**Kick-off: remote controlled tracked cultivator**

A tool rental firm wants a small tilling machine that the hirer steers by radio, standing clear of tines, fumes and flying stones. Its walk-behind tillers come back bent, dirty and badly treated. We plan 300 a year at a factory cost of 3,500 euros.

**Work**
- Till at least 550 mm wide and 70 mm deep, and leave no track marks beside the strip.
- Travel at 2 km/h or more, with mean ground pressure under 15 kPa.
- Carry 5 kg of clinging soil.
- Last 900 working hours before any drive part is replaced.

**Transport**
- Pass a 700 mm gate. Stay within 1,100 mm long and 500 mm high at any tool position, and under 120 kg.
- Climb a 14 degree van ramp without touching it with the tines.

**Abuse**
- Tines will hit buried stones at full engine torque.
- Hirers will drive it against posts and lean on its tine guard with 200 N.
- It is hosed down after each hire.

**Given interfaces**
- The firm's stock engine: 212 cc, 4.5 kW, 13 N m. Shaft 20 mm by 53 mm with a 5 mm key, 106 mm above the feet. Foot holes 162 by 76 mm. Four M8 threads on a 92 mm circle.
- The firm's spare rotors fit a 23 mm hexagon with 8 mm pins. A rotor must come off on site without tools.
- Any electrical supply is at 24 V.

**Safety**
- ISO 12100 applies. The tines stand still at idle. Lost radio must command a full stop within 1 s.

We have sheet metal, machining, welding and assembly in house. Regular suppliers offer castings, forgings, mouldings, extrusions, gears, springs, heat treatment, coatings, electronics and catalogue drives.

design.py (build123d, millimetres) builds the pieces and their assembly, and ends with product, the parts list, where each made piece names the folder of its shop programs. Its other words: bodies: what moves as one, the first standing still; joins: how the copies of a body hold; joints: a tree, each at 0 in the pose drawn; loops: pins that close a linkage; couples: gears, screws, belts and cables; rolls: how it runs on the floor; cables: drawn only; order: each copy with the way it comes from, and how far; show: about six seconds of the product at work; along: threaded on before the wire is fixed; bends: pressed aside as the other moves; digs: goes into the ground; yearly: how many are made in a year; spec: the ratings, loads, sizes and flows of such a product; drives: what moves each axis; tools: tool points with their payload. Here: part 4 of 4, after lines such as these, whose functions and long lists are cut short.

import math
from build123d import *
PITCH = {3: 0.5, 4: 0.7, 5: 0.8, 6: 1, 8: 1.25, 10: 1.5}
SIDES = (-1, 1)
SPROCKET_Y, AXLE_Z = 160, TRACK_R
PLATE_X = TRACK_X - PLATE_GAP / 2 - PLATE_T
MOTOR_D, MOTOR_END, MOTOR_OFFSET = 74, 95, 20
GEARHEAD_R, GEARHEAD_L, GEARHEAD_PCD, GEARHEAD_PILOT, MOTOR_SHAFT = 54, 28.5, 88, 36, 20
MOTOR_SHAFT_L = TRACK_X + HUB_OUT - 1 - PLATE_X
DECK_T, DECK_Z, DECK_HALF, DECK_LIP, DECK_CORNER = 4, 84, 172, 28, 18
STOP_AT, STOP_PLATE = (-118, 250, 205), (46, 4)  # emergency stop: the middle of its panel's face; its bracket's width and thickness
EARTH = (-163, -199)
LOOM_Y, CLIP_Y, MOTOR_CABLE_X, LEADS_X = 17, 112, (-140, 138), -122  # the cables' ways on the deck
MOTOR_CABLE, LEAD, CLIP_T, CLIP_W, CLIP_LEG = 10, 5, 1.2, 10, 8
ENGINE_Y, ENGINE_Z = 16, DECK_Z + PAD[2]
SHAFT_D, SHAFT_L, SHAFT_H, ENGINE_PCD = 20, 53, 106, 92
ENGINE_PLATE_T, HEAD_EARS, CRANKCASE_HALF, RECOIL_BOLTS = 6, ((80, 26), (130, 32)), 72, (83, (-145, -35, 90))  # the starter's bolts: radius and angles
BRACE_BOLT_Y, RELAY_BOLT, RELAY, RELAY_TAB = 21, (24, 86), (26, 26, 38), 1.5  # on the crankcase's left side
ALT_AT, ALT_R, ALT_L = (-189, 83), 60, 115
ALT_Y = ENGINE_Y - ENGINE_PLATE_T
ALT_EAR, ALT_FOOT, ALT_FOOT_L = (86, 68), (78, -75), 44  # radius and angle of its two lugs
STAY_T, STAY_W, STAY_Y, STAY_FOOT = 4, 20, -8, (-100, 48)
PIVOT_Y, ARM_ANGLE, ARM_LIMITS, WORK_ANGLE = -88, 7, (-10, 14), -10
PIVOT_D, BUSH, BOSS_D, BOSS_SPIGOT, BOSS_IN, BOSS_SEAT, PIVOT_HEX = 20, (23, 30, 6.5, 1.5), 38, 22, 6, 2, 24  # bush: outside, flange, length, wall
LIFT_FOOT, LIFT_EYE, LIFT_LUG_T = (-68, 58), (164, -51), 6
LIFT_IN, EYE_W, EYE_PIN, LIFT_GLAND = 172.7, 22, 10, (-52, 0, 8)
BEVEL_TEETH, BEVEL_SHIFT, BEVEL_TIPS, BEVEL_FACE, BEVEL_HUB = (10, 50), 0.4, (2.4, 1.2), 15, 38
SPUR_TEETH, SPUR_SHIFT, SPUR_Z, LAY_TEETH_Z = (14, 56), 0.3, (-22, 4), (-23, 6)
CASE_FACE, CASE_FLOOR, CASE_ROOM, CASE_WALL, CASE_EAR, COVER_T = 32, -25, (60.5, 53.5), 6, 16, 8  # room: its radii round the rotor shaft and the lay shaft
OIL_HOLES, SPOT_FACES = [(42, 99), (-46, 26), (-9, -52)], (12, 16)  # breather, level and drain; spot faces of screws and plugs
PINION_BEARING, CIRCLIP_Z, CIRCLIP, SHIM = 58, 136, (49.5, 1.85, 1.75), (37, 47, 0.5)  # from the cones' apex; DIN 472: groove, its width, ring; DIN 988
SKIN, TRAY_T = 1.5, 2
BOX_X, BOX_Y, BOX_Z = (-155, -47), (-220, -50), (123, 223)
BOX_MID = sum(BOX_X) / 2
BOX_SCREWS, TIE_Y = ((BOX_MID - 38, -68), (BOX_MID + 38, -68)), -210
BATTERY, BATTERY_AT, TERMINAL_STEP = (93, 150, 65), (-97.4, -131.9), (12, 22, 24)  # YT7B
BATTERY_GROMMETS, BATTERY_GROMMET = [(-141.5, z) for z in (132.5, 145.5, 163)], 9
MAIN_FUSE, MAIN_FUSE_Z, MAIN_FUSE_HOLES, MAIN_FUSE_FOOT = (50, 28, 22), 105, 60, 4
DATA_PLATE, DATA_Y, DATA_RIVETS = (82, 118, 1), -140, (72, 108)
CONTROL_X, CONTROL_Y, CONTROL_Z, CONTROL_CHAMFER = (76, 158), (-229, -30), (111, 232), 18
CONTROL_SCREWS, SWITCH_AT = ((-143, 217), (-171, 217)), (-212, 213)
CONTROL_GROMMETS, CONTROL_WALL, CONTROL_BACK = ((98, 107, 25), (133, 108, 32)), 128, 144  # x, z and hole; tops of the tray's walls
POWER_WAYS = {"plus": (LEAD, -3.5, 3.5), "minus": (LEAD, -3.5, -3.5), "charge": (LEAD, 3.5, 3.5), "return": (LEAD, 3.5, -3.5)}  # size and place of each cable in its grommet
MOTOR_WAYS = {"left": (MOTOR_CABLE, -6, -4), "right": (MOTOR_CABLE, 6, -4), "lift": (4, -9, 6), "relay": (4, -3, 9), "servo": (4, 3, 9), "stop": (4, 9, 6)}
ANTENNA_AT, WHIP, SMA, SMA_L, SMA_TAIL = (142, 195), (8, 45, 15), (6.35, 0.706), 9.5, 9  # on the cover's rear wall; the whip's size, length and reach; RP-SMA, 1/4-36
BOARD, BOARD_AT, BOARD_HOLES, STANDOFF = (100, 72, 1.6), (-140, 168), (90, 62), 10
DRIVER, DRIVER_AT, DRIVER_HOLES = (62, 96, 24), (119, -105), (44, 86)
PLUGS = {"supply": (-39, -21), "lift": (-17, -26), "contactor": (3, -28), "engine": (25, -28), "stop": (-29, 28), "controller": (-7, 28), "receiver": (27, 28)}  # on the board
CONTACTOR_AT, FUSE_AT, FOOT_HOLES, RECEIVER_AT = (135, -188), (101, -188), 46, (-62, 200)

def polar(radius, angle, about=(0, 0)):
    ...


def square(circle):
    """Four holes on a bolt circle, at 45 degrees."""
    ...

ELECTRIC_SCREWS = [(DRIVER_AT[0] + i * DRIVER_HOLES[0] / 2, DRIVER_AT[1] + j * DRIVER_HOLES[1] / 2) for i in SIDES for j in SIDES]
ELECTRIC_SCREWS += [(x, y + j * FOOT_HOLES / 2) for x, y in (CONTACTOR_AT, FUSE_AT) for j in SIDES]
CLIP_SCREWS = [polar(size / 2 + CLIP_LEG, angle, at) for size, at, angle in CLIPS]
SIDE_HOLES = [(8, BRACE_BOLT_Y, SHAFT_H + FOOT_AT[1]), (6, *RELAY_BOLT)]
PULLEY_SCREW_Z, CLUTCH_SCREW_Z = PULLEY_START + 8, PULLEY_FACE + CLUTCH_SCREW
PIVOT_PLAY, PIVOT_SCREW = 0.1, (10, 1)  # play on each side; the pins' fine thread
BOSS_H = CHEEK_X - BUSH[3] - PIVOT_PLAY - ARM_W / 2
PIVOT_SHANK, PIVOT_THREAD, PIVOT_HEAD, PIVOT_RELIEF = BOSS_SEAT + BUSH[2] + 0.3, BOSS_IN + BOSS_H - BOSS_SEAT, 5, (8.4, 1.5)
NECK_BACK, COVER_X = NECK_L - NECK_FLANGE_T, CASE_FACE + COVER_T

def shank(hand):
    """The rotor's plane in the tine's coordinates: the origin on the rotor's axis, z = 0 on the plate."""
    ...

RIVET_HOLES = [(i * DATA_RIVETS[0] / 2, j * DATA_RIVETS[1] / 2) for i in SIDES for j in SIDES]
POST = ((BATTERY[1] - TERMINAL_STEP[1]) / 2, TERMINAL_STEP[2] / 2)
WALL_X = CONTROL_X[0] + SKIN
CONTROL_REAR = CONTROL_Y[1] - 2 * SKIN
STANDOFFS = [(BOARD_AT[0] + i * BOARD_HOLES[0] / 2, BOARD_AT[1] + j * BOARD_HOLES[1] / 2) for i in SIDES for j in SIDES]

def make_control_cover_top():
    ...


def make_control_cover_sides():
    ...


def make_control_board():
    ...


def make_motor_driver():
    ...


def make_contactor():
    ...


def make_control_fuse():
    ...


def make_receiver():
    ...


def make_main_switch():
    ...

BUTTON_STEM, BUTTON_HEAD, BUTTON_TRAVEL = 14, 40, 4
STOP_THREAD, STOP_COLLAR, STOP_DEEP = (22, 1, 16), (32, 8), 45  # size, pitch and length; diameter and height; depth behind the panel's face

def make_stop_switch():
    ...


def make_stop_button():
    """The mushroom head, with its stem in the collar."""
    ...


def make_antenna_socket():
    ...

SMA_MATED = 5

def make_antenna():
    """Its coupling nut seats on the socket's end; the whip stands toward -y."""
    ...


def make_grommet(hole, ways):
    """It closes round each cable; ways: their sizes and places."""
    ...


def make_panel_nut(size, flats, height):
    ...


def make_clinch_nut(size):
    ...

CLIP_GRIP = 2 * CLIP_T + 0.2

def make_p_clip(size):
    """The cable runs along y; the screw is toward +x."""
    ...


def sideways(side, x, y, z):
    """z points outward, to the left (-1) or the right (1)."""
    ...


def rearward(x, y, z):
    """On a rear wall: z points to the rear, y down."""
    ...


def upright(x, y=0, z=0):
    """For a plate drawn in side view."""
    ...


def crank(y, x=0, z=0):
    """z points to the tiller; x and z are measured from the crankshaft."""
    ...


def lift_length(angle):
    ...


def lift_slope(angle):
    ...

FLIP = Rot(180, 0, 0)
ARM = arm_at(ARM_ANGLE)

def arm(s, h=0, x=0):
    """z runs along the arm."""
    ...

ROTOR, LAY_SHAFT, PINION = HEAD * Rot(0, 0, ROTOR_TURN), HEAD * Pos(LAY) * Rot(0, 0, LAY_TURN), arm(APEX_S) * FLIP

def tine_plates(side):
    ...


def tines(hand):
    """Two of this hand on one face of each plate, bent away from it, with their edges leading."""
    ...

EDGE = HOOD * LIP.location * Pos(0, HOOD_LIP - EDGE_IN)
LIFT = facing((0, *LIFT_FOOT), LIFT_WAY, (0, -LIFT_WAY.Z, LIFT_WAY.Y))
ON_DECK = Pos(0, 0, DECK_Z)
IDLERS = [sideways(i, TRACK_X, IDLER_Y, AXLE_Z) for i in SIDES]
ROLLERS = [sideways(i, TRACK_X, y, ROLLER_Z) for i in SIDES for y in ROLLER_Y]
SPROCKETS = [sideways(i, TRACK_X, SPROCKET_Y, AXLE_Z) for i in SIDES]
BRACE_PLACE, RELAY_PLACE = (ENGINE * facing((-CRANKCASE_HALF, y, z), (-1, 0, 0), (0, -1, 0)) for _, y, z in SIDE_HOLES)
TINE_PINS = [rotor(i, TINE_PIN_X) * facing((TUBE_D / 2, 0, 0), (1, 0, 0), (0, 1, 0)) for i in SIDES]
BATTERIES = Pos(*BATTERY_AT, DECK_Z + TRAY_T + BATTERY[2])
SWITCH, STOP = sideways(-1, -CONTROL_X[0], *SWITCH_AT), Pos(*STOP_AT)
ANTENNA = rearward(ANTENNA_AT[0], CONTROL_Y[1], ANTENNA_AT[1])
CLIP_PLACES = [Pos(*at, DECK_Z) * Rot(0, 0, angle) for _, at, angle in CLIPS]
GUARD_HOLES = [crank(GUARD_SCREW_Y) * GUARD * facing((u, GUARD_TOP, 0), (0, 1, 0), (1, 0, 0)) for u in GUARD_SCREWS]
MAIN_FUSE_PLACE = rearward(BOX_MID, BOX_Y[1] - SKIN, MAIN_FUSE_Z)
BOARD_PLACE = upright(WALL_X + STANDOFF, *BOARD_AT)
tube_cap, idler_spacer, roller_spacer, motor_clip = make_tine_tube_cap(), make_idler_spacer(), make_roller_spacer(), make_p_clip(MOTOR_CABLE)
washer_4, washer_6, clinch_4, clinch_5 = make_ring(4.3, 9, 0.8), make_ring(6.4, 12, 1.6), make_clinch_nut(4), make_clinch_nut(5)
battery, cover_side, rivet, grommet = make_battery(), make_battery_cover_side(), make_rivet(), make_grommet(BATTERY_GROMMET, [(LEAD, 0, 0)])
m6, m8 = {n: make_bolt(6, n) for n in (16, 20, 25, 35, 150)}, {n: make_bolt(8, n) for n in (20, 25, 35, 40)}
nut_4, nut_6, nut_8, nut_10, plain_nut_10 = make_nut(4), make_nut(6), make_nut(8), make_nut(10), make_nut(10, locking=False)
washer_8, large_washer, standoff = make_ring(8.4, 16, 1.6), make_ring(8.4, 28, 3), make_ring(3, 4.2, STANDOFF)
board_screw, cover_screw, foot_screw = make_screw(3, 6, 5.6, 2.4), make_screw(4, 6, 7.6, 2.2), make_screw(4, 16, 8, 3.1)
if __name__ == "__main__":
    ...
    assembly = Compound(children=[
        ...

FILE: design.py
        *[Pos(BOX_MID + x, DATA_Y + y, BOX_Z[1] + DATA_PLATE[2]) * rivet for x, y in RIVET_HOLES],  # Rivet
        *[Pos(*at, BOX_Z[1]) * cover_screw for at in BOX_SCREWS],  # Battery cover screw
        Pos(BOX_MID, TIE_Y, BOX_Z[1]) * washer_6,  # Tie washer-1
        Pos(BOX_MID, TIE_Y, BOX_Z[1] + 1.6) * m6[150],  # Tie bolt-1
        Pos(BOX_MID, TIE_Y, DECK_Z) * FLIP * make_clinch_nut(6),  # Tie nut-1
        Pos(*EARTH, DECK_Z - DECK_T) * FLIP * m6[20],  # Earth bolt-1
        Pos(*EARTH, DECK_Z) * nut_6,  # Earth nut-1
        Pos(*DRIVER_AT, DECK_Z + TRAY_T) * make_motor_driver(),  # Motor controller-1
        Pos(*CONTACTOR_AT, DECK_Z + TRAY_T) * make_contactor(),  # Contactor-1
        Pos(*FUSE_AT, DECK_Z + TRAY_T) * make_control_fuse(),  # Control fuse-1
        *[Pos(*at, DECK_Z + TRAY_T + 3) * foot_screw for at in ELECTRIC_SCREWS],  # Foot screw
        *[Pos(*at, DECK_Z - DECK_T) * FLIP * nut_4 for at in ELECTRIC_SCREWS],  # Foot nut
        *[upright(WALL_X, *at) * standoff for at in STANDOFFS],  # Standoff
        BOARD_PLACE * make_control_board(),  # Control board-1
        *[upright(WALL_X + STANDOFF + BOARD[2], *at) * board_screw for at in STANDOFFS],  # Board screw
        upright(WALL_X + TRAY_T, *RECEIVER_AT) * make_receiver(),  # Radio receiver-1
        rearward(CONTROL_GROMMETS[0][0], CONTROL_REAR, CONTROL_GROMMETS[0][1]) * make_grommet(CONTROL_GROMMETS[0][2], POWER_WAYS.values()),  # Control grommet-1
        rearward(CONTROL_GROMMETS[1][0], CONTROL_REAR, CONTROL_GROMMETS[1][1]) * make_grommet(CONTROL_GROMMETS[1][2], MOTOR_WAYS.values()),  # Motor grommet-1
        ON_DECK * make_control_cover_sides(),  # Control cover sides-1
        ON_DECK * make_control_cover_top(),  # Control cover top-1
        *[sideways(-1, -CONTROL_X[0], *at) * cover_screw for at in CONTROL_SCREWS],  # Control cover screw
        SWITCH * make_main_switch(),  # Main switch-1
        SWITCH * make_panel_nut(6, 8, 2),  # Switch nut-1
        STOP * make_stop_switch(),  # Stop switch-1
        STOP * make_stop_button(),  # Stop button-1
        STOP * FLIP * Pos(0, 0, STOP_PLATE[1]) * make_panel_nut(STOP_THREAD[0], 27, 4),  # Stop switch nut-1
        ANTENNA * make_antenna_socket(),  # Antenna socket-1
        ANTENNA * make_panel_nut(SMA[0], 8, 2),  # Socket nut-1
        ANTENNA * make_antenna(),  # Antenna-1
        *[place * motor_clip for place in CLIP_PLACES[:3]],  # Motor cable clip
        CLIP_PLACES[3] * make_p_clip(2 * LEAD),  # Alternator lead clip-1
        *[Pos(*at, DECK_Z + CLIP_GRIP) * washer_4 for at in CLIP_SCREWS],  # Clip washer
        *[Pos(*at, DECK_Z + CLIP_GRIP + 0.8) * foot_screw for at in CLIP_SCREWS],  # Clip screw
        *[Pos(*at, DECK_Z - DECK_T) * FLIP * nut_4 for at in CLIP_SCREWS],  # Clip nut
    ])


# ---------------------------------------------------------------- product

def copies(name, *numbers):
    return [f"{name}-{n}" for n in numbers]


def every(name, count):
    return copies(name, *range(1, count + 1))


def one(*names):
    return [f"{name}-1" for name in names]


def both(*names):
    return [copy for name in names for copy in every(name, 2)]


def point(place):
    return [round(v, 3) for v in place.position]


def way(place, local=(0, 0, 1)):
    return [round(v, 5) for v in (place * Pos(local)).position - place.position]


def made(material, finish, *names):
    return {name: {"folder": name.lower().replace(" ", "_"), "material": material, "finish": finish} for name in names}


def standard(size, *names, finish="zinc steel"):
    return {name: {"bought": size, "finish": finish} for name in names}


def unit(sold_as, parts):
    """The pieces of one bought unit: material, finish, grams, and any threads."""
    return {name: {"bought": sold_as, "material": material, "finish": finish, "grams": grams, **({"threads": threads} if threads else {})} for name, (material, finish, grams, *threads) in parts.items()}


def bearing(name, sold_as, inner, outer):
    """Its two rings, with their grams."""
    return unit(sold_as, {f"{name} {ring} ring": ("bearing steel 100Cr6", "ground steel", grams) for ring, grams in (("inner", inner), ("outer", outer))})


def thread(size, start, end, male=False, pitch=None):
    return {"male": male, "d": size, "pitch": pitch or PITCH[size], "from": list(start), "to": list(end)}


def tapped(size, at, toward, depth):
    return thread(size, at, Vector(at) + Vector(toward) * depth)


S235, S355, DC01, BLACK, RED, ZINC = "mild steel S235", "structural steel S355", "steel DC01", "black paint", "#c22b30 paint", "zinc steel"
CASE_STEEL = "case-hardening steel 16MnCr5"
PIECES = {
    **made(S235, BLACK, "Deck", "Cross member", "Tension block", "Cheek boss", "Engine pad", "Bumper bar", "Stop bracket", "Outer plate", "Engine plate"),
    **made(S235, BLACK, "Sprocket hub", "Sprocket star", "Sprocket disc", "Tine tube cap", "Tine plate", "Dust cup", "Edge strip"),
    **made(S355, BLACK, "Side plate", "Cheek", "Tine sleeve", "Tine tube"),
    **made(S355, ZINC, "Hood stay", "Arm tube", "Pivot boss"),
    **made(DC01, BLACK, "Battery tray", "Control tray", "Hood"),
    **made(DC01, RED, "Guard bracket", "Belt guard face", "Belt guard rim", "Battery cover", "Battery cover side", "Control cover sides", "Control cover top"),
    **made(S235, ZINC, "Idler fork", "Stay", "Stay spacer", "Alternator brace", "Arm flange", "Lift lug", "Link lug", "Top link", "Lug plate", "Head lug"),
    **made(S235, ZINC, "Rail bracket", "Hood rail", "Idler spacer", "Roller spacer"),
    **made("steel C45", ZINC, "Idler axle", "Roller axle", "Idler", "Roller"),
    **made("alloy steel 42CrMo4", ZINC, "Pivot pin"),
    **made("steel C45", "blackened steel", "Crank pulley", "Drive shaft"),
    **made("alloy steel 42CrMo4", "steel", "Rotor shaft"),
    **made(CASE_STEEL, "steel", "Lay shaft", "Spur wheel"),
    **made("aluminium A356", "aluminium", "Gear case", "Side cover"),
    **made("spring steel", BLACK, "Left tine", "Right tine"),
    **made("aluminium 5052-H32", "#4a4048 paint", "Data plate"),
    **made("foam", "black foam", "Battery pad", "Battery top pad", "Battery side pad"),
    **made("FR4", "green", "Control board"),
    **unit("rubber track 115 x 33 x 34 with steel cords", {"Track": ("rubber", "#2b2e33 rubber", 2100)}),
    **unit("brushed dc gear motor 24 V 350 W, 30:1, 100 rpm, 30 N m, with 2 N m spring brake and suppression", {
        "Gearhead": ("cast aluminium", "aluminium", 1300, *[tapped(8, (*at, 0), (0, 0, -1), 18) for at in square(GEARHEAD_PCD)]),
        "Track motor": ("steel", BLACK, 1900), "Track motor end": ("cast aluminium", "aluminium", 250),
        "Gearmotor shaft": ("steel", "steel", 250, tapped(8, (0, 0, MOTOR_SHAFT_L), (0, 0, -1), 20))}),
    **unit("small petrol engine 212 cc, 4.5 kW, 13 N m, shaft 20 mm, with 5 V throttle servo", {
        "Engine": ("cast aluminium", "aluminium", 10700, *[tapped(8, (x, 0, SHAFT_H + z), (0, 1, 0), 18) for x, z in [*square(ENGINE_PCD), *HEAD_EARS]],
                   *[tapped(size, (-CRANKCASE_HALF, y, z), (1, 0, 0), 18) for size, y, z in SIDE_HOLES]),
        "Fan housing": ("pressed steel", BLACK, 800), "Recoil starter": ("pressed steel", BLACK, 650), "Fuel tank": ("steel", "#a9adb5 paint", 1100),
        "Fuel cap": ("PA6", "black plastic", 70), "Air cleaner": ("PP", "black plastic", 550), "Air cleaner nut": ("steel", ZINC, 45), "Silencer": ("pressed steel", BLACK, 1200),
        "Recoil bolt": ("steel", ZINC, 4), "Engine switch": ("PA6", "red plastic", 15), "Throttle servo": ("steel", ZINC, 70), "Crankshaft": ("forged steel", "steel", 300)}),
    **unit("centrifugal clutch 78 mm, bore 20, engages at 2000 rpm, 20 N m, drum on a sealed pilot bearing", {
        "Clutch hub": ("sintered steel", "steel", 520, tapped(5, (-18, 0, CLUTCH_SCREW_Z), (1, 0, 0), 8)), "Clutch drum": ("steel", "blackened steel", 330)}),
    **unit("alternator 28 V 35 A with regulator, fan and A pulley", {
        "Alternator": ("cast aluminium", "#d8d8d8 paint", 2000, tapped(8, (*polar(*ALT_EAR), ALT_Y - STAY_Y), (0, 0, -1), 20)), "Alternator stator": ("steel", "blackened steel", 900),
        "Alternator terminals": ("rubber", "#e0352f rubber", 20), "Alternator regulator": ("PA6", "black plastic", 80), "Alternator rotor": ("steel", "blackened steel", 900)}),
    "V-belt": {"bought": "V-belt A, 13 x 8, inside length 686", "material": "rubber", "finish": "black rubber", "grams": 76, "flexible": True},
    **unit("electric linear actuator 24 V, 4500 N, 4 mm/s, stroke 60, self-locking, with adjustable end switches, the inner one set 11 mm before the end", {
        "Lift actuator": ("aluminium and zinc", "aluminium", 600), "Lift actuator motor": ("steel", BLACK, 380), "Lift actuator rod": ("stainless steel", "chrome", 300)}),
    **unit("constant velocity joint, fixed six-ball type (Rzeppa), 40 x 92, bores 16 and hexagon 14, 20 N m, 4000 rpm, to 20 degrees, greased, with clamped boot", {
        "CV outer race": ("steel", "blackened steel", 220), "CV inner race": ("steel", "blackened steel", 195), "CV boot": ("rubber HNBR", "black rubber", 3.5),
        "Large boot band": ("stainless steel 304", "stainless steel", 2.5), "Small boot band": ("stainless steel 304", "stainless steel", 1.2)}),
    **unit("universal joint DIN 808 with needle bearings, 32 x 68, bores 16 and hexagon 14", {
        "Head yoke": ("steel", "blackened steel", 115), "Joint cross": ("steel", "steel", 30), "Arm yoke": ("steel", "blackened steel", 110)}),
    **unit("tiller bevel gear set, module 2, 10 and 50 teeth, 60 HRC, lapped, with ground seats", {"Bevel pinion": (CASE_STEEL, "steel", 430), "Bevel wheel": (CASE_STEEL, "steel", 550)}),
    **bearing("Wheel bearing", "sealed ball bearing 6202-2RS, 15 x 35 x 11", 15, 30),
    **bearing("Pinion bearing", "sealed ball bearing 6005-2RS, 25 x 47 x 12", 28, 52),
    **bearing("Drive bearing", "sealed ball bearing 6204-2RS, 20 x 47 x 14", 35, 72),
    **standard("BEARING 6204", "Lay bearing inner ring", "Lay bearing outer ring", finish="ground steel"),
    **bearing("Rotor bearing", "ball bearing 6306, 30 x 72 x 19", 112, 238),
    **unit("shim ring 37 x 47, steel, DIN 988, picked from 0.2 to 1", {"Shim": ("steel", "bright steel", 2.6)}),  # they set the bevel gears' mesh and 0.1 of end play
    **unit("rotary shaft seal 20 x 47 x 7, type AS, nbr", {"Pinion seal": ("rubber", "black rubber", 20)}),
    **unit("rotary shaft seal 30 x 47 x 7, type AS, nbr", {"Rotor seal": ("rubber", "black rubber", 16)}),
    **unit("flanged composite bush 20 x 23 x 6.5, flange 30", {"Pivot bush": ("mild steel strip with sintered bronze and PTFE lining", "tin-plated steel", 8.5)}),
    **unit("parallel key DIN6885 A 6 x 6 x 32", {"Sprocket key": ("steel C45", "bright steel", 8.7)}),
    **unit("parallel key DIN6885 A 5 x 5 x 40", {"Crank key": ("steel C45", "bright steel", 7.6)}),
    **unit("parallel key DIN6885 A 8 x 7 x 20", {"Lay key": ("steel C45", "bright steel", 8)}),
    **unit("parallel key DIN6885 A 10 x 8 x 28", {"Wheel key": ("steel C45", "bright steel", 16.2)}),
    **unit("bore circlip DIN 472 47 x 1.75, groove 49.5 x 1.85", {"Circlip": ("spring steel", "blackened spring steel", 6.5)}),
    **unit("slotted spring pin ISO 8752 6 x 30, heavy duty", {"Yoke pin": ("spring steel", "blackened spring steel", 4)}),
    **unit("clevis pin ISO2341 B 8 x 40, 2 mm cross hole, zinc-plated", {"Tine pin": ("steel C45", ZINC, 19)}),
    "R-clip": {"bought": "R-clip 1.6 mm, for 6 to 8 mm pin, DIN11024, zinc-plated", "material": "spring steel", "finish": ZINC, "grams": 1.3, "flexible": True},
    **unit("screw plug DIN910 M10x1, steel, hexagon head 10, with sealing ring", {"Oil plug": (S235, ZINC, 12, thread(10, (0, 0, 0), (0, 0, -8), True, 1))}),
    **unit("breather plug M10x1 with sintered filter, baffle and sealing ring", {"Breather": ("brass", "brass", 14, thread(10, (0, 0, 0), (0, 0, -8), True, 1))}),
    **unit("shaft end washer 8.4 x 28 x 3", {"Sprocket washer": ("steel", ZINC, 13)}),
    **unit("sealed AGM starter battery YT7B, 12 V 6.5 Ah, 110 A, M5 terminals, 150 x 65 x 93", {"Battery": ("PP", "dark grey plastic", 2700)}),
    **unit("two-channel brushed motor controller 24 V, 2 x 32 A, with brake outputs", {"Motor controller": ("aluminium", "black anodised aluminium", 130)}),
    **unit("dc contactor, 24 V coil, 80 A", {"Contactor": ("PA6", "black plastic", 90)}),
    **unit("MIDI fuse 32 V 50 A in a covered holder with M5 studs", {"Main fuse": ("PA6", "black plastic", 40)}),
    **unit("sealed changeover relay, 24 V coil, 20 A, with plug and earthing tab", {"Ignition relay": ("PA6", "black plastic", 45)}),
    **unit("blade fuse 32 V 5 A in a screw-down holder", {"Control fuse": ("PA6", "black plastic", 22)}),
    **unit("radio receiver 2.4 GHz, 5 V, serial output, U.FL socket for an external antenna, in a bound set with its hand transmitter with stop key", {"Radio receiver": ("ABS", "black plastic", 15)}),
    **unit("RP-SMA bulkhead socket with O-ring and 150 mm U.FL lead", {"Antenna socket": ("brass", "nickel", 4, thread(SMA[0], (0, 0, -SKIN), (0, 0, SMA_L), True, SMA[1]))}),
    **unit("socket nut 1/4-36, 8 across flats", {"Socket nut": ("brass", "nickel", 0.4, thread(SMA[0], (0, 0, 0), (0, 0, 2), pitch=SMA[1]))}),
    **unit("external stub antenna 2.4 GHz, right-angle RP-SMA plug, UV-stable, IP67", {
        "Antenna": ("TPU", "black plastic", 6, thread(SMA[0], (0, 0, SMA_L - SMA_MATED), (0, 0, SMA_L), pitch=SMA[1]))}),
    **unit("panel toggle switch 28 V 5 A", {"Main switch": ("steel", "chrome", 5, thread(6, (0, 0, -SKIN), (0, 0, 5), True, 0.75))}),
    **unit("switch nut M6x0.75, 8 across flats", {"Switch nut": ("brass", "nickel", 0.45, thread(6, (0, 0, 0), (0, 0, 2), pitch=0.75))}),
    **unit("emergency stop 22 mm, red mushroom head 40 mm on a yellow collar, latching, turned to release, direct-opening contacts, IP67 front and back, with moulded cable", {
        "Stop switch": ("PA6", "yellow plastic", 35, thread(STOP_THREAD[0], (0, 0, 0), (0, 0, -STOP_THREAD[2]), True, STOP_THREAD[1])), "Stop button": ("PA6", "red plastic", 15)}),
    **unit("button nut M22x1, 27 across flats", {"Stop switch nut": ("brass", "nickel", 8.5, thread(STOP_THREAD[0], (0, 0, 0), (0, 0, 4), pitch=STOP_THREAD[1]))}),
    "Motor cable clip": {"bought": "nylon P-clip 10 mm, 10 wide, M4, black", "material": "PA6", "finish": "black plastic", "grams": 0.85, "flexible": True},
    "Alternator lead clip": {"bought": "nylon P-clip 10 mm, 10 wide, M4, black", "material": "PA6", "finish": "black plastic", "grams": 0.85, "flexible": True},
    "Battery grommet": {"bought": "rubber grommet for a 9 mm hole, 9 x 5, 2 mm panel", "material": "rubber", "finish": "black rubber", "grams": 0.6, "flexible": True},
    "Control grommet": {"bought": "sealing grommet for four cables, 25 mm hole, 2 mm panel", "material": "rubber", "finish": "black rubber", "grams": 3.6, "flexible": True},
    "Motor grommet": {"bought": "sealing grommet for six cables, 32 mm hole, 2 mm panel", "material": "rubber", "finish": "black rubber", "grams": 5, "flexible": True},
    **standard("ISO4017 M6x16 with thread lock", "Hood stay bolt", "Relay bolt"),
    **standard("ISO4017 M6x16", "Rail bolt"),
    **standard("ISO4017 M6x20", "Rail bracket bolt", "Earth bolt"),
    **standard("ISO4017 M6x25", "Link bolt"),
    **standard("ISO4017 M6x35", "Top flange bolt"),
    **standard("ISO7380 M6x20 with thread lock", "Cover bolt"),
    **standard("ISO2338 6x16", "Cover dowel", finish="ground steel"),
    **unit("hexagon bolt ISO4014 M10x55, class 8.8", {"Actuator eye bolt": ("steel", ZINC, 45, thread(10, (0, 0, -29), (0, 0, -55), True))}),
    **unit("hexagon bolt ISO4014 M10x100, class 8.8", {"Actuator foot bolt": ("steel", ZINC, 72, thread(10, (0, 0, -74), (0, 0, -100), True))}),
    **unit("hexagon bolt DIN931 M6x150 with nylon patch", {"Tie bolt": ("steel", ZINC, 35, thread(6, (0, 0, -126), (0, 0, -150), True))}),  # its plain shank is the batteries' front stop
    **standard("ISO4017 M8x20 with thread lock", "Roller bolt", "Block bolt", "Gearmotor bolt", "Sprocket bolt", "Engine plate bolt", "Stay bolt", "Brace bolt"),
    **standard("ISO4017 M8x25 with thread lock", "Idler bolt"),
    **standard("ISO4017 M8x25", "Tine bolt"),
    **standard("ISO4017 M8x35", "Upper flange bolt", "Lower flange bolt"),
    **standard("ISO4017 M8x40", "Engine bolt", "Stay foot bolt"),
    **standard("ISO4017 M10x50", "Tension screw"),
    **standard("ISO4017 M10x70", "Alternator bolt"),
    **standard("ISO4032 M10", "Tension nut"),
    **standard("ISO10511 M4", "Foot nut", "Clip nut"),
    **standard("ISO7040 M6", "Link nut", "Top flange nut", "Rail nut", "Edge nut", "Earth nut"),
    **standard("ISO7040 M8", "Engine nut", "Stay foot nut", "Flange nut", "Tine nut"),
    **standard("ISO7040 M10", "Alternator nut", "Actuator nut"),
    **standard("CLINCH M4", "Battery tray nut", "Main fuse nut", "Control tray nut"),
    **standard("CLINCH M5", "Guard nut"),
    **standard("CLINCH M6", "Tie nut"),
    **standard("ISO7089 M4", "Clip washer"),
    **standard("ISO7089 M6", "Tie washer"),
    **standard("ISO7089 M8", "Idler washer", "Stay washer", "Tine pin washer"),
    **standard("ISO4026 M6x8 with thread lock", "Pulley set screw"),
    **standard("ISO4026 M5x6 with thread lock", "Clutch set screw"),
    **standard("ISO7045 M3x6", "Board screw"),
    **standard("ISO7380 M4x6 with nylon patch", "Battery cover screw", "Control cover screw"),
    **standard("ISO7380 M4x8 with nylon patch", "Main fuse screw"),
    **standard("ISO7045 M4x16", "Foot screw", "Clip screw"),
    **standard("ISO7380 M5x8 with thread lock", "Guard screw"),
    **standard("ISO7380 M6x12", "Edge screw"),
    **standard("ISO7380 M6x16", "Middle edge screw"),
    **standard("STANDOFF M3x10", "Standoff"),
    **standard("RIVET 3x2.5", "Rivet"),
}
PIECES["CV boot"]["flexible"] = True
PIECES["Pivot pin"]["threads"] = [thread(PIVOT_SCREW[0], (0, 0, -PIVOT_RELIEF[1]), (0, 0, -PIVOT_THREAD), True, PIVOT_SCREW[1])]
PIECES["Pivot boss"]["threads"] = [thread(PIVOT_SCREW[0], (0, 0, BOSS_H - BOSS_SEAT), (0, 0, -BOSS_IN), pitch=PIVOT_SCREW[1])]
PIECES["Side cover"]["threads"] = [thread(10, (*at, COVER_X), (*at, CASE_FACE), pitch=1) for at in OIL_HOLES]

HANDS = ("left", "right")
WHEELS = [*zip([f"{hand} idler" for hand in HANDS], every("Idler", 2), every("Idler axle", 2), IDLERS),
          *zip([f"{hand} roller {n}" for hand in HANDS for n in (1, 2)], every("Roller", 4), every("Roller axle", 4), ROLLERS)]


def sprocket(n):
    return [f"{name}-{n}" for name in ("Gearmotor shaft", "Sprocket key", "Sprocket hub", "Sprocket star", "Sprocket washer", "Sprocket bolt")] + copies("Sprocket disc", 2 * n - 1, 2 * n)

BODIES = {
    "frame": one("Deck"),
    **{f"{hand} sprocket": sprocket(n) for n, hand in enumerate(HANDS, 1)},
    **{name: [wheel, *copies("Wheel bearing outer ring", 2 * k + 1, 2 * k + 2)] for k, (name, wheel, _, _) in enumerate(WHEELS)},
    "crank": one("Crankshaft", "Crank key", "Crank pulley", "Pulley set screw", "Clutch hub", "Clutch drum", "Clutch set screw",
                 "CV outer race", "CV boot", "Large boot band"),  # the clutch is engaged; at idle its drum and the CV joint stand still
    "alternator rotor": one("Alternator rotor"),
    "stop button": one("Stop button"),
    "actuator": one("Lift actuator", "Lift actuator motor"),
    "actuator rod": one("Lift actuator rod"),
    "arm": [*one("Arm tube", "Arm flange", "Link lug", "Lug plate", "Head lug", "Gear case", "Side cover", "Pinion bearing outer ring", "Drive bearing outer ring", "Circlip", "Pinion seal",
                 "Rail bracket", "Hood rail", "Hood", "Edge strip", "Hood stay", "Middle edge screw", "Breather", "Actuator eye bolt"), "Actuator nut-2",
            *both("Pivot boss", "Pivot pin", "Lift lug", "Top link", "Link bolt", "Link nut", "Upper flange bolt", "Lower flange bolt", "Top flange bolt", "Top flange nut",
                  "Lay bearing outer ring", "Rotor bearing outer ring", "Rotor seal", "Cover dowel", "Oil plug", "Hood stay bolt", "Rail bracket bolt"),
            *every("Flange nut", 4), *every("Shim", 4), *every("Cover bolt", 8), *every("Rail bolt", 4), *every("Rail nut", 6), *every("Edge screw", 4), *every("Edge nut", 5)],
    "pinion": [*one("Bevel pinion", "Pinion bearing inner ring", "Drive bearing inner ring", "Head yoke", "Joint cross", "Arm yoke", "Drive shaft", "CV inner race", "Small boot band"), *both("Yoke pin")],
    "lay shaft": [*one("Lay shaft", "Bevel wheel", "Lay key"), *both("Lay bearing inner ring")],
    "rotor": [*one("Spur wheel", "Rotor shaft", "Wheel key"), *both("Rotor bearing inner ring", "Tine sleeve", "Dust cup", "Tine tube", "Tine tube cap", "Tine pin", "Tine pin washer", "R-clip"), *every("Tine plate", 6),
              *every("Left tine", 12), *every("Right tine", 12), *every("Tine bolt", 24), *every("Tine nut", 24)],
}


def joined(how, first, *others):
    return [[first, other, how] for other in others]


JOINS = [
    *joined("weld", "Deck-1", *both("Side plate", "Cross member", "Cheek", "Engine pad"), *one("Bumper bar", "Battery tray")),
    *joined("weld", "Bumper bar-1", "Stop bracket-1", *both("Cheek")),
    *joined("weld", "Arm tube-1", *one("Arm flange", "Link lug"), *both("Pivot boss", "Lift lug")),
    *joined("weld", "Lug plate-1", "Head lug-1"),
    *joined("weld", "Belt guard face-1", "Belt guard rim-1"),
    *joined("weld", "Battery cover-1", *both("Battery cover side")),
    *joined("weld", "Control cover sides-1", "Control cover top-1"),
    *joined("press", "Drive shaft-1", *both("Yoke pin")),
    *joined("snap", "Circlip-1", "Gear case-1"),
    *joined("press", "Bevel pinion-1", *one("Pinion bearing inner ring", "Drive bearing inner ring")),
    *joined("press", "Gear case-1", *one("Pinion seal", "Rotor seal", *[f"{name} bearing outer ring" for name in ("Pinion", "Drive", "Lay", "Rotor")]), *both("Cover dowel")),
    *joined("press", "Side cover-1", "Rotor seal-2", "Lay bearing outer ring-2", "Rotor bearing outer ring-2"),
    *joined("press", "Lay shaft-1", "Bevel wheel-1", *both("Lay bearing inner ring")),
    *joined("press", "Rotor shaft-1", "Spur wheel-1", *both("Rotor bearing inner ring")),
    *joined("press", "Guard bracket-1", *every("Guard nut", 3)),
    *joined("press", "Battery tray-1", "Tie nut-1", *both("Battery tray nut", "Main fuse nut")),
    *joined("press", "Control tray-1", *every("Standoff", 4), *both("Control tray nut")),
    *joined("snap", "Control tray-1", *one("Control grommet", "Motor grommet")),
    *joined("glue", "Control tray-1", "Radio receiver-1"),  # foam tape
    *joined("glue", "Battery tray-1", *one("Battery pad", "Battery side pad")),  # the pads are self-adhesive
    *joined("glue", "Battery cover-1", "Battery top pad-1"),
]
for n in (1, 2):
    JOINS += [*joined("weld", f"Side plate-{n}", f"Tension block-{n}", *both("Cross member")), *joined("weld", f"Cheek-{n}", f"Cheek boss-{n}", *both("Cross member")),
              *joined("press", f"Cheek-{n}", f"Pivot bush-{n}"),
              *joined("weld", f"Sprocket hub-{n}", f"Sprocket star-{n}", *copies("Sprocket disc", 2 * n - 1, 2 * n)),
              *joined("weld", f"Tine sleeve-{n}", f"Dust cup-{n}", f"Tine tube-{n}", f"Tine plate-{3 * n - 2}"), *joined("weld", f"Tine tube-{n}", f"Tine tube cap-{n}", *copies("Tine plate", 3 * n - 1, 3 * n)),
              *joined("snap", f"R-clip-{n}", f"Tine pin-{n}")]
for k, (_, wheel, _, _) in enumerate(WHEELS):
    JOINS += joined("press", wheel, *copies("Wheel bearing outer ring", 2 * k + 1, 2 * k + 2))


def hinge(name, on, place, axis, **more):
    return {"name": name, "type": "hinge", "on": on, "moves": name, "at": point(place), "axis": axis, **more}


LEFT, RIGHT, FRONT, REAR, ABOVE, BELOW = [-1, 0, 0], [1, 0, 0], [0, -1, 0], [0, 1, 0], [0, 0, 1], [0, 0, -1]
ALONG, BACK, ARM_UP, ARM_DOWN = way(ARM), way(ARM, (0, 0, -1)), way(ARM, (0, 1, 0)), way(ARM, (0, -1, 0))
LIFT_RANGE = [angle - ARM_ANGLE for angle in ARM_LIMITS]
JOINTS = [
    *[hinge(f"{hand} sprocket", "frame", place, LEFT) for hand, place in zip(HANDS, SPROCKETS)],
    *[hinge(name, "frame", place, LEFT) for name, _, _, place in WHEELS],
    hinge("crank", "frame", crank(ENGINE_Y), FRONT, after={"lift": 0}),  # it turns at any angle of the arm
    hinge("alternator rotor", "frame", crank(ALT_Y, *ALT_AT), FRONT),
    {**hinge("lift", "frame", ARM, LEFT, range=LIFT_RANGE), "moves": "arm"},
    hinge("pinion", "arm", PINION * Pos(0, 0, PINION_BEARING), ALONG),
    hinge("lay shaft", "arm", LAY_SHAFT, RIGHT),
    hinge("rotor", "arm", ROTOR, LEFT),
    hinge("actuator", "frame", LIFT, LEFT, range=[round(lift_slope(angle) - lift_slope(ARM_ANGLE), 2) for angle in ARM_LIMITS]),
    {"name": "actuator rod", "type": "slide", "on": "actuator", "moves": "actuator rod", "at": point(LIFT), "axis": way(LIFT),
     "range": [round(lift_length(angle) - lift_length(ARM_ANGLE), 2) for angle in ARM_LIMITS]},
    {"name": "stop button", "type": "slide", "on": "frame", "moves": "stop button", "at": point(STOP), "axis": BELOW, "range": [0, BUTTON_TRAVEL]},
]


def put(pieces, *moves, **more):
    """One step. Each move is a direction and a length, from the piece's place outward."""
    step = {"put": [pieces] if isinstance(pieces, str) else pieces, **more}
    if len(moves) > 2:
        return {**step, "path": [[round(v * length, 3) for v in side] for side, length in zip(moves[::2], moves[1::2])]}
    return {**step, "from": moves[0], "travel": moves[1] if moves[1:] else 40} if moves else step


def group(name, steps, *moves):
    return [{"group": name, "steps": steps}, put("@" + name, *moves)]


def opposite(side):
    return [-v for v in side]


def wheel_steps(k):
    _, wheel, axle, place = WHEELS[k]
    out, spacers = way(place), every("Idler spacer", 4) + every("Roller spacer", 8)
    steps = [put(wheel), put(axle, out, 70)]
    for n, side in ((2 * k + 1, opposite(out)), (2 * k + 2, out)):
        steps += [put([f"Wheel bearing inner ring-{n}", f"Wheel bearing outer ring-{n}"], side), put(spacers[n - 1], side)]
    return steps


def track_steps(n):
    out, pair = (LEFT, RIGHT)[n - 1], (2 * n - 1, 2 * n)
    inward, hand = opposite(out), HANDS[n - 1]
    return [
        *group(f"{hand} tensioner", [put(f"Tension screw-{n}"), put(f"Tension nut-{n}", REAR)], FRONT, 40),
        *group(f"{hand} idler", [*wheel_steps(n - 1), put(f"Idler fork-{n}", REAR, 100)], out, 90),
        *[step for j in (1, 2) for step in group(f"{hand} roller {j}", wheel_steps(2 * n + j - 1), BELOW, 90)],
        put(copies("Roller bolt", 4 * n - 3, 4 * n - 1), inward, 25), put(f"Idler washer-{pair[0]}", inward, 10), put(f"Idler bolt-{pair[0]}", inward, 28),
        put(f"Outer plate-{n}", out), put([f"Block bolt-{n}", *copies("Roller bolt", 4 * n - 2, 4 * n)], out), put(f"Idler washer-{pair[1]}", out), put(f"Idler bolt-{pair[1]}", out),
        put([f"{name}-{n}" for name in ("Gearhead", "Track motor", "Track motor end", "Gearmotor shaft")], inward, 5, BELOW, 130),
        put(copies("Gearmotor bolt", *range(4 * n - 3, 4 * n + 1)), out), put(f"Sprocket key-{n}", REAR, 20),
        *group(f"{hand} sprocket", [put(f"Sprocket hub-{n}"), put(f"Sprocket star-{n}", out), put(f"Sprocket disc-{pair[0]}", inward), put(f"Sprocket disc-{pair[1]}", out)], out, 70),
        put(f"Sprocket washer-{n}", out), put(f"Sprocket bolt-{n}", out),
        put(f"Track-{n}", in_place="wound"),  # an endless band, levered on with the idler run back
    ]


def rotor_steps(n):
    side, out = SIDES[n - 1], (LEFT, RIGHT)[n - 1]
    steps = [put(f"Tine sleeve-{n}"), put(f"Dust cup-{n}", opposite(out)), put(f"Tine tube-{n}", out), *[put(f"Tine plate-{3 * n - 2 + k}", out, 220) for k in range(3)], put(f"Tine tube cap-{n}", out)]
    for k, plate in enumerate(tine_plates(side), 3 * n - 3):
        for name, hand in (("Left tine", 1), ("Right tine", -1)):
            steps += [put(f"{name}-{j + 1}", way(tines(hand)[j] * shank(hand), (1, 0, 0)), 140) for j in (2 * k, 2 * k + 1)]
        bolts = range(4 * k + 1, 4 * k + 5)
        steps += [put(copies("Tine bolt", *bolts), out, 26, way(plate, (1, 0, 0)), 200),
                  *[put(copies("Tine nut", *bolts[j::2]), opposite(out), 11, way(plate, (0, SIDES[j], 0)), 200) for j in (0, 1)]]
    pin, clip = way(TINE_PINS[n - 1]), way(TINE_PINS[n - 1], (-1, 0, 0))
    return [*group(f"{HANDS[n - 1]} rotor", steps, out, 70), put(f"Tine pin-{n}", pin, 45), put(f"Tine pin washer-{n}", opposite(pin), 10, out, 22, clip, 100), put(f"R-clip-{n}", clip, 30)]


def rings(name, n=1):
    return [f"{name} inner ring-{n}", f"{name} outer ring-{n}"]


POWER_UNIT = [
    put(every("Recoil bolt", 3) + one("Engine", "Fan housing", "Recoil starter", "Fuel tank", "Fuel cap", "Air cleaner", "Air cleaner nut", "Silencer", "Engine switch", "Throttle servo", "Crankshaft")),
    put("Engine plate-1", FRONT, 60), *group("guard bracket", [put("Guard bracket-1"), put(every("Guard nut", 3), opposite(way(GUARD_HOLES[0])), 10)], FRONT, 60),
    put(every("Engine plate bolt", 6), FRONT, 60),
    put("Crank key-1", RIGHT, 8, FRONT, 60), *group("pulley", [put("Crank pulley-1"), put("Pulley set screw-1", ABOVE, 60)], FRONT, 60),
    put(one("Clutch hub", "Clutch drum"), FRONT), put("Clutch set screw-1", LEFT, 60),
    put("Stay spacer-1", FRONT), put("Stay-1", FRONT), put("Stay foot bolt-1", FRONT, 45), put("Stay foot nut-1", REAR, 15, LEFT, 100),
    put(one("Alternator brace", "Ignition relay"), LEFT), put(one("Brace bolt", "Relay bolt"), LEFT),
    put(one("Alternator", "Alternator stator", "Alternator terminals", "Alternator regulator", "Alternator rotor"), LEFT, 120),
    put("Alternator bolt-1", FRONT, 68), put("Alternator nut-1", REAR, 20), put("Stay washer-1", FRONT), put("Stay bolt-1", FRONT),
    put("V-belt-1", in_place="wound"),  # an endless belt, laid on with the alternator swung in
    *group("belt guard", [put("Belt guard face-1"), put("Belt guard rim-1", REAR)], FRONT, 70), put(every("Guard screw", 3), way(GUARD_HOLES[0])),
]
GEAR_HEAD = [
    put("Gear case-1"), put("Shim-1", BACK, 100),
    *group("pinion", [put("Bevel pinion-1"), put(rings("Pinion bearing"), ALONG), put(rings("Drive bearing"), BACK, 60)], BACK, 120),
    put("Shim-2", BACK), put("Circlip-1", BACK), put("Pinion seal-1", BACK),
    put(["Rotor seal-1", "Shim-3", *both("Cover dowel")], RIGHT, 100),
    *group("gears", [
        put("Rotor shaft-1"), put("Wheel key-1", way(ROTOR, (1, 0, 0)), 15), put("Spur wheel-1", LEFT, 130), put(rings("Rotor bearing", 1), LEFT, 90), put(rings("Rotor bearing", 2), RIGHT, 90),
        *group("lay shaft", [put("Lay shaft-1"), put("Lay key-1", way(LAY_SHAFT, (1, 0, 0)), 15), put("Bevel wheel-1", RIGHT, 50),
                             put(rings("Lay bearing", 1), LEFT), put(rings("Lay bearing", 2), RIGHT)], way(LAY_SHAFT, (-1, 0, 0)), 60)], RIGHT, 160),
    *group("side cover", [put("Side cover-1"), put(["Rotor seal-2", "Shim-4"], LEFT)], RIGHT, 90),
    put([*every("Cover bolt", 8), "Breather-1", *both("Oil plug")], RIGHT), put("Hood stay-1", ALONG), put(both("Hood stay bolt"), ALONG, 18, ARM_DOWN, 100),
]
ORDER = [
    put("Deck-1"), put("Cross member-2", BELOW), put(both("Cheek"), BELOW, 170), put(both("Cheek boss"), BELOW), put("Cross member-1", LEFT, 2 * PLATE_X),
    *[step for n, out in ((1, LEFT), (2, RIGHT)) for step in (put(f"Side plate-{n}", out), put(f"Tension block-{n}", out))],
    put(both("Engine pad"), ABOVE), put("Bumper bar-1", REAR), put("Stop bracket-1", ABOVE),
    *group("battery tray", [put("Battery tray-1"), put(["Tie nut-1", *both("Battery tray nut")], BELOW, 10), put(both("Main fuse nut"), FRONT, 10)], ABOVE),
    put("Pivot bush-1", RIGHT, 15), put("Pivot bush-2", LEFT, 15), put("Main fuse-1", REAR), put(both("Main fuse screw"), REAR),
    *track_steps(1), *track_steps(2),
    put([*every("Motor cable clip", 3), "Alternator lead clip-1"], ABOVE), put(every("Clip washer", 4), ABOVE), put(every("Clip screw", 4), ABOVE), put(every("Clip nut", 4), BELOW, 15),
    put(one("Lift actuator", "Lift actuator motor", "Lift actuator rod"), ABOVE, 200), put("Actuator foot bolt-1", RIGHT, 105), put("Actuator nut-1", LEFT, 25),
    *group("power unit", POWER_UNIT, ABOVE, 250),
    *[put(copies("Engine nut", *pair), out, 50, ABOVE, 55, out, 250) for pair, out in (((1, 2), LEFT), ((3, 4), RIGHT))], put(every("Engine bolt", 4), BELOW, 80),
    *group("drive shaft", [put("Drive shaft-1"), put(one("CV outer race", "CV inner race", "CV boot", "Large boot band", "Small boot band"), BACK),
                           put(one("Head yoke", "Joint cross", "Arm yoke"), ALONG), put(both("Yoke pin"), ARM_UP)], FRONT, 22, ABOVE, 200),
    *group("arm", [put("Arm tube-1"), put("Arm flange-1", ALONG), put("Pivot boss-1", LEFT), put("Pivot boss-2", RIGHT), put(both("Lift lug"), ARM_DOWN), put("Link lug-1", ARM_UP)], ALONG, 270),
    put("Pivot pin-1", LEFT, 24), put("Pivot pin-2", RIGHT, 24), put("Actuator eye bolt-1", RIGHT, 58), put("Actuator nut-2", LEFT, 25),
    *group("gear head", GEAR_HEAD, ALONG, 70), *group("head lug", [put("Lug plate-1"), put("Head lug-1", ALONG)], ARM_UP, 80),
    put("Rail bracket-1", ARM_DOWN, 80), put(both("Upper flange bolt", "Top flange bolt"), BACK, 37, ARM_UP, 100), put(both("Lower flange bolt"), BACK, 37, ARM_DOWN, 100),
    put([*copies("Flange nut", 1, 2), *both("Top flange nut")], ALONG, 20, ARM_UP, 100), put(copies("Flange nut", 3, 4), ALONG, 20, ARM_DOWN, 100),
    put("Hood rail-1", ARM_DOWN),
    *group("hood", [put("Hood-1"), put("Edge strip-1", opposite(way(EDGE))), put(every("Edge screw", 4), way(EDGE)), put(copies("Edge nut", 1, 2, 4, 5), opposite(way(EDGE)))], ALONG, 10, ARM_UP, 300),
    put([*every("Rail bolt", 4), *both("Rail bracket bolt")], ALONG, 22, ARM_DOWN, 150), put(every("Rail nut", 6), BACK, 30, ARM_DOWN, 150),
    put("Middle edge screw-1", way(EDGE)), put("Edge nut-3", opposite(way(EDGE)), 25),
    put("Top link-1", LEFT), put("Top link-2", RIGHT), put(both("Link bolt"), LEFT), put(both("Link nut"), RIGHT),
    *rotor_steps(1), *rotor_steps(2),
    *group("control tray", [put("Control tray-1"), put(every("Standoff", 4), LEFT, 15), put(both("Control tray nut"), RIGHT, 10)], ABOVE),
    put("Earth bolt-1", BELOW, 25), put("Earth nut-1", ABOVE), put([*every("Battery grommet", 3), *one("Control grommet", "Motor grommet")], REAR, 10),
    put(one("Motor controller", "Contactor", "Control fuse"), ABOVE, 160), put(every("Foot screw", 8), ABOVE, 20), put(every("Foot nut", 8), BELOW, 15),
    put(one("Control board", "Radio receiver"), RIGHT), put(every("Board screw", 4), RIGHT),
    *group("control cover", [put("Control cover sides-1"), put("Control cover top-1", ABOVE), put("Main switch-1", RIGHT, 20, BELOW, 130), put("Switch nut-1", LEFT),
                             put("Antenna socket-1", FRONT, 20, BELOW, 130), put("Socket nut-1", REAR), put("Antenna-1", REAR)], ABOVE, 130),
    put(both("Control cover screw"), LEFT, 10),
    put(one("Stop switch", "Stop button"), ABOVE, 50), put("Stop switch nut-1", BELOW, 50, LEFT, 100),
    put(one("Battery pad", "Battery side pad"), FRONT, 180), put("Battery-1", ABOVE, 1, FRONT, 30, ABOVE, 200), put("Battery-2", FRONT, 30, ABOVE, 200),
    *group("battery cover", [put("Battery cover-1"), put("Battery cover side-1", LEFT), put("Battery cover side-2", RIGHT), put("Data plate-1", ABOVE), put(every("Rivet", 4), ABOVE),
                             put("Battery top pad-1", BELOW, 110)], ABOVE, 110),
    put("Tie washer-1", ABOVE), put([*both("Battery cover screw"), "Tie bolt-1"], ABOVE, 155),
]


def cable(d, colour, *corners, ends_on="frame"):
    """Straight runs from corner to corner, with bends of three and a half diameters."""
    points = [Vector(corner) for corner in corners]
    runs = [(b - a).normalized() for a, b in zip(points, points[1:])]
    stations = [(points[0], runs[0])]
    for corner, before, after in zip(points[1:], runs, runs[1:]):
        back = 3.5 * d * math.tan(math.radians(before.get_angle(after) / 2))
        stations += [(corner - before * back, before), (corner + after * back, after)]
    through = [["frame", [round(v, 2) for v in at], [round(v, 4) for v in heading]] for at, heading in [*stations, (points[-1], runs[-1])]]
    through[-1][0] = ends_on
    return {"d": d, "finish": f"{colour} rubber", "through": through}


def plug(name, *runs):
    """Out of one of the board's plugs, along x to the first of runs, and on through the others."""
    y, z = BOARD_AT[0] + PLUGS[name][0], BOARD_AT[1] + PLUGS[name][1]
    return [(WALL_X + STANDOFF + BOARD[2], y, z), (runs[0], y, z), *runs[1:]]


def grommet_way(name, start, end):
    """Straight through one of the control box's grommets, between two values of y."""
    (x, z, _), (_, dx, dz) = CONTROL_GROMMETS[name in MOTOR_WAYS], {**POWER_WAYS, **MOTOR_WAYS}[name]
    return [(x + dx, start, z + dz), (x + dx, end, z + dz)]


def battery_way(n, end):
    """From a rear post straight through one of the battery tray's grommets, to a value of y."""
    x, z = BATTERY_GROMMETS[n]
    return [(x, BATTERY_AT[1] + POST[0] + 6, z), (x, end, z)]


def lead_way(side, z):
    """One of the alternator's leads: down to the deck, through its clip, and up over the motor cable."""
    x, low = LEADS_X + side * LEAD / 2, DECK_Z + CLIP_T + LEAD
    return [(x, BOOT[1], low), (x, CLIP_Y - 17, low), (x, 40, z), (x, 4, z)]


LOOM_Z, MOTOR_Y = DECK_Z + CLIP_T + MOTOR_CABLE / 2, SPROCKET_Y + MOTOR_OFFSET - MOTOR_D / 2 + 1
FRONT_POSTS = [point(BATTERIES * Pos(-(BATTERY[0] + LEAD) / 2, -POST[0], k * (POST[1] - 4))) for k in SIDES]
FUSE_ENDS = [point(MAIN_FUSE_PLACE * Pos(i * MAIN_FUSE[0] / 2, 0, 13)) for i in SIDES]
RELAY_PINS = [point(RELAY_PLACE * Pos(x, -40, RELAY[1])) for x in (8, 0, -8)]
CLAMPS_Y, CLAMPS_Z = DRIVER_AT[1] + DRIVER[1] / 2 - 12, DECK_Z + TRAY_T + DRIVER[2] - 2
FUSE_IN, FUSE_OUT = [(FUSE_AT[0], FUSE_AT[1] + j * 9, DECK_Z + TRAY_T + 25) for j in (1, -1)]
CONTACTOR_OUT, CONTACTOR_IN = [(CONTACTOR_AT[0], CONTACTOR_AT[1] + j * 9, DECK_Z + TRAY_T + 45) for j in (1, -1)]
BOOT = point(crank(ALT_Y, *ALT_AT) * Pos(32, 38, -ALT_L - 12))
GLAND = LIFT * Pos(LIFT_GLAND)

# 24 V rail: the alternator (28 V, 35 A) feeds the tracks; two 12 V starter batteries in series, made for an alternator's charge and 110 A, take the peaks.
#   All leads, the series link and the earth straps are 6 mm2 with booted ring lugs, behind a 50 A fuse on the plus lead; minus is on the frame and the engine.
#   The rail feeds the contactor, and through it the motor controller (2 x 32 A, 64 for seconds): 2 x 19 A at the motors' rating, about 2 x 8 A in tilling,
#   2 x 38 A for some seconds, and both spring brakes (0.5 A each), by one four-core cable a motor (2 x 4 and 2 x 0.5 mm2).
# 24 V control rail: from the contactor's live stud through a 5 A fuse and the main switch to the board, which has a 4 A fuse. Two 10 A relays reverse the
#   lift actuator (2.8 A at full force; the end switches are in the actuator). A transistor pulls in the contactor.
#   The emergency stop's contact feeds the coils of the contactor and of all three relays, so that it drops them without the board's program.
#   The board's third relay feeds the ignition relay on the engine. A second core of that cable feeds the alternator's exciter terminal, through resistors
#   and a diode on the board, so that the running alternator cannot hold the ignition relay in.
# 5 V rail: the board's 1 A converter, for its controller, the receiver and the throttle servo. Speeds reach the motor controller as two pulse trains.
#   The receiver's antenna stands outside the steel box, on a socket in the cover's rear wall.
# Stop: the transmitter's stop key, half a second without radio, the emergency stop above the bumper or the main switch drops the contactor and all relays: the brakes close,
#   the lift stands, and the ignition relay's NC contact earths the engine switch's wire on the crankcase. A loose plug or a cut cable stops the engine too.
CABLES = [
    cable(LEAD, "red", *FRONT_POSTS),
    cable(LEAD, "red", *battery_way(2, -26), (-168, *FUSE_ENDS[0][1:]), FUSE_ENDS[0]),
    cable(LEAD, "red", FUSE_ENDS[1], (-58, *FUSE_ENDS[1][1:]), (-48, -6, 110.5), *grommet_way("plus", -6, -48), (95.8, -80, 118), (101, -135, 118), (113, -182, 139), CONTACTOR_IN),
    cable(LEAD, "black", *battery_way(1, -6), (-60, -6, 103.5), *grommet_way("minus", -6, CLAMPS_Y)),
    cable(LEAD, "red", BOOT, (LEADS_X + LEAD / 2, BOOT[1], BOOT[2]), *lead_way(1, 110.5), *grommet_way("charge", 4, -48), (108, -80, 118), (108, -135, 118), (120, -177, 139), CONTACTOR_IN),
    cable(LEAD, "black", (-150, ALT_Y + ALT_L, 262), (-150, 146, 262), (LEADS_X - LEAD / 2, BOOT[1], 190), *lead_way(-1, 103.5), *grommet_way("return", 4, CLAMPS_Y)),
    cable(LEAD, "black", *battery_way(0, -16), (EARTH[0], -16, 87), (EARTH[0], EARTH[1] + 5, 87)),
    cable(LEAD, "black", point(RELAY_PLACE * Pos(0, 0, 5)), (-135, 40, 180), (EARTH[0] - 6, 40, 87), (EARTH[0] - 6, EARTH[1] + 2, 87)),  # the engine's earth strap
    cable(LEAD, "red", CONTACTOR_IN, (114, -195, 128), FUSE_IN),
    cable(LEAD, "red", CONTACTOR_OUT, (131, -163, 133), (116, -135, 127), (116, CLAMPS_Y - 6, 127), (116, CLAMPS_Y - 6, CLAMPS_Z)),
    cable(MOTOR_CABLE, "black", *grommet_way("right", CLAMPS_Y, 10), *[(MOTOR_CABLE_X[1], y, LOOM_Z) for y in (70, MOTOR_Y)]),
    cable(MOTOR_CABLE, "black", *grommet_way("left", CLAMPS_Y, LOOM_Y), (40, LOOM_Y, LOOM_Z), *[(MOTOR_CABLE_X[0], y, LOOM_Z) for y in (LOOM_Y, MOTOR_Y)]),
    cable(4, "black", *plug("lift", 124, (124, -137, 151), (124, -100, 151), *grommet_way("lift", -56, -14), (108, -14, 92), (80, -14, 92), (56, 6, 93), (22, 6, 93), point(GLAND * Pos(0, 0, -20)), point(GLAND)), ends_on="actuator"),
    cable(4, "black", *plug("engine", 136, *grommet_way("servo", -56, 10), (148, 110, 102), (130, 150, 128), (107, 208, 136), (107, 208, 325), (96.5, ENGINE_Y + 166, 325))),
    cable(4, "black", *plug("engine", 130, *grommet_way("relay", -56, -1), (-60, -1, 117), (-124, -1, 117), (-124, *RELAY_PINS[0][1:]), RELAY_PINS[0])),
    cable(3, "black", RELAY_PINS[2], (-112, *RELAY_PINS[2][1:]), (-112, 120, 165), (-124, 183, 250), (-104, 183, 250)),  # to the engine switch's wire
    cable(3, "red", RELAY_PINS[1], (-130, *RELAY_PINS[1][1:]), (-160, 133, 190), (-211, 133, 220), (-211, 133, 253)),  # the second core passes the relay's plug, to the regulator's exciter terminal
    cable(2, "black", (WALL_X + TRAY_T + 14, -52, ANTENNA_AT[1]), (ANTENNA_AT[0], -52, ANTENNA_AT[1]), point(ANTENNA * Pos(0, 0, -SKIN - SMA_TAIL))),  # coaxial, to the antenna's socket
    cable(3, "black", *plug("receiver", 108, (108, -72, 200), (WALL_X + TRAY_T + 14, -72, 200))),
    cable(3, "black", *plug("controller", 122, (122, -120, 122), (122, -120, DECK_Z + TRAY_T + DRIVER[2]))),
    cable(3, "black", *plug("contactor", 144, (144, -172, 140), (144, -180, DECK_Z + TRAY_T + 38))),
    cable(4, "black", *plug("stop", 142, *grommet_way("stop", -56, 10), (156, 110, 108), (148, 172, 138), (130, 226, 108), (-100, 226, 108), (*STOP_AT[:2], 137), (*STOP_AT[:2], STOP_AT[2] - STOP_DEEP))),  # over the right gearmotor and along the bumper
    cable(3, "red", *plug("supply", 104, (104, -200, 170), (122, -204, 190), (122, *SWITCH_AT), (CONTROL_X[0] + SKIN + 15, *SWITCH_AT))),
    cable(3, "black", *plug("supply", 112, (112, -155, 152), (104, CLAMPS_Y - 6, 152), (104, CLAMPS_Y - 6, CLAMPS_Z))),
    cable(3, "red", (CONTROL_X[0] + SKIN + 15, SWITCH_AT[0] - 3, SWITCH_AT[1]), (116, SWITCH_AT[0] - 6, SWITCH_AT[1]), (116, SWITCH_AT[0] - 6, 130), FUSE_OUT),
]

product = {
    "name": "Remote controlled tracked cultivator",
    "yearly": 300,
    "pieces": PIECES,
    "bodies": BODIES,
    "joins": JOINS,
    "joints": JOINTS,
    "loops": [{"between": ["actuator rod", "arm"], "at": point(arm(*LIFT_EYE)), "axis": LEFT}],
    "couples": [{"follows": "alternator rotor", "drive": "crank", "between": one("Alternator rotor", "Crank pulley"), "belt": "V-belt-1"},
                {"follows": "pinion", "drive": "crank", "ratio": 1, "between": one("CV inner race", "CV outer race")},  # the balls drive in their tracks, at any angle of the arm
                {"follows": "lay shaft", "drive": "pinion", "ratio": BEVEL_TEETH[0] / BEVEL_TEETH[1], "between": one("Bevel wheel", "Bevel pinion")},
                {"follows": "rotor", "drive": "lay shaft", "ratio": SPUR_TEETH[0] / SPUR_TEETH[1], "between": one("Spur wheel", "Lay shaft")},
                *[{"follows": name, "drive": f"{name.split()[0]} sprocket", "between": [wheel, f"Sprocket star-{HANDS.index(name.split()[0]) + 1}"], "belt": f"Track-{HANDS.index(name.split()[0]) + 1}"}
                  for name, wheel, _, _ in WHEELS]],
    "bends": [one("CV boot", "CV inner race"), one("CV boot", "Small boot band")],
    "drives": [*[{"joint": f"{hand} sprocket", "by": [f"Gearhead-{n}", f"Gearmotor shaft-{n}"], "rated": 30, "peak": 60, "speed": 600, "brake": True} for n, hand in enumerate(HANDS, 1)],
               {"joint": "crank", "by": one("Engine", "Crankshaft"), "rated": 12, "peak": 13, "speed": 21600},
               {"joint": "lift", "by": one("Lift actuator", "Lift actuator rod"), "rated": 470, "peak": 470, "speed": 1.9, "brake": True}],
    "tools": [{"on": "Rotor shaft-1", "at": point(ROTOR), "payload_kg": 5}],  # the soil that clings to the rotor and the hood
    "digs": [*one("Gear case", "Side cover", "Spur wheel"), *both("Oil plug"), *every("Cover bolt", 8), *every("Tine plate", 6),
             *every("Left tine", 12), *every("Right tine", 12), *every("Tine bolt", 24), *every("Tine nut", 24)],
    "rolls": {"along": REAR, "wheels": [[f"{hand} sprocket", f"Track-{n}"] for n, hand in enumerate(HANDS, 1)], "driven_by": "left sprocket"},
    "cables": CABLES,
    "order": ORDER,
    "show": [{"move": {"lift": 0, "crank": 1440}, "seconds": 1, "steady": True},
             {"move": {"lift": WORK_ANGLE - ARM_ANGLE, "crank": 5040}, "seconds": 1.5, "steady": True},
             {"move": {"left sprocket": 720, "right sprocket": 720, "lift": WORK_ANGLE - ARM_ANGLE, "crank": 10800}, "seconds": 2.5, "steady": True},
             {"move": {"lift": 0, "crank": 14400}, "seconds": 1.5, "steady": True}],
    "spec": {"grams": 108000,
             "volts": 24, "use": "vehicle, outdoor",
             "loads": [{"joint": "rotor", "newton_metres": 247},  # the engine's 13 N m through the gears, with a tine on a stone
                       {"on": "Hood-1", "newtons": 200, "way": BELOW, "at": point(EDGE)},  # a hand
                       {"on": "Bumper bar-1", "newtons": 750, "way": FRONT}]},  # the tracks' pull against a post
}
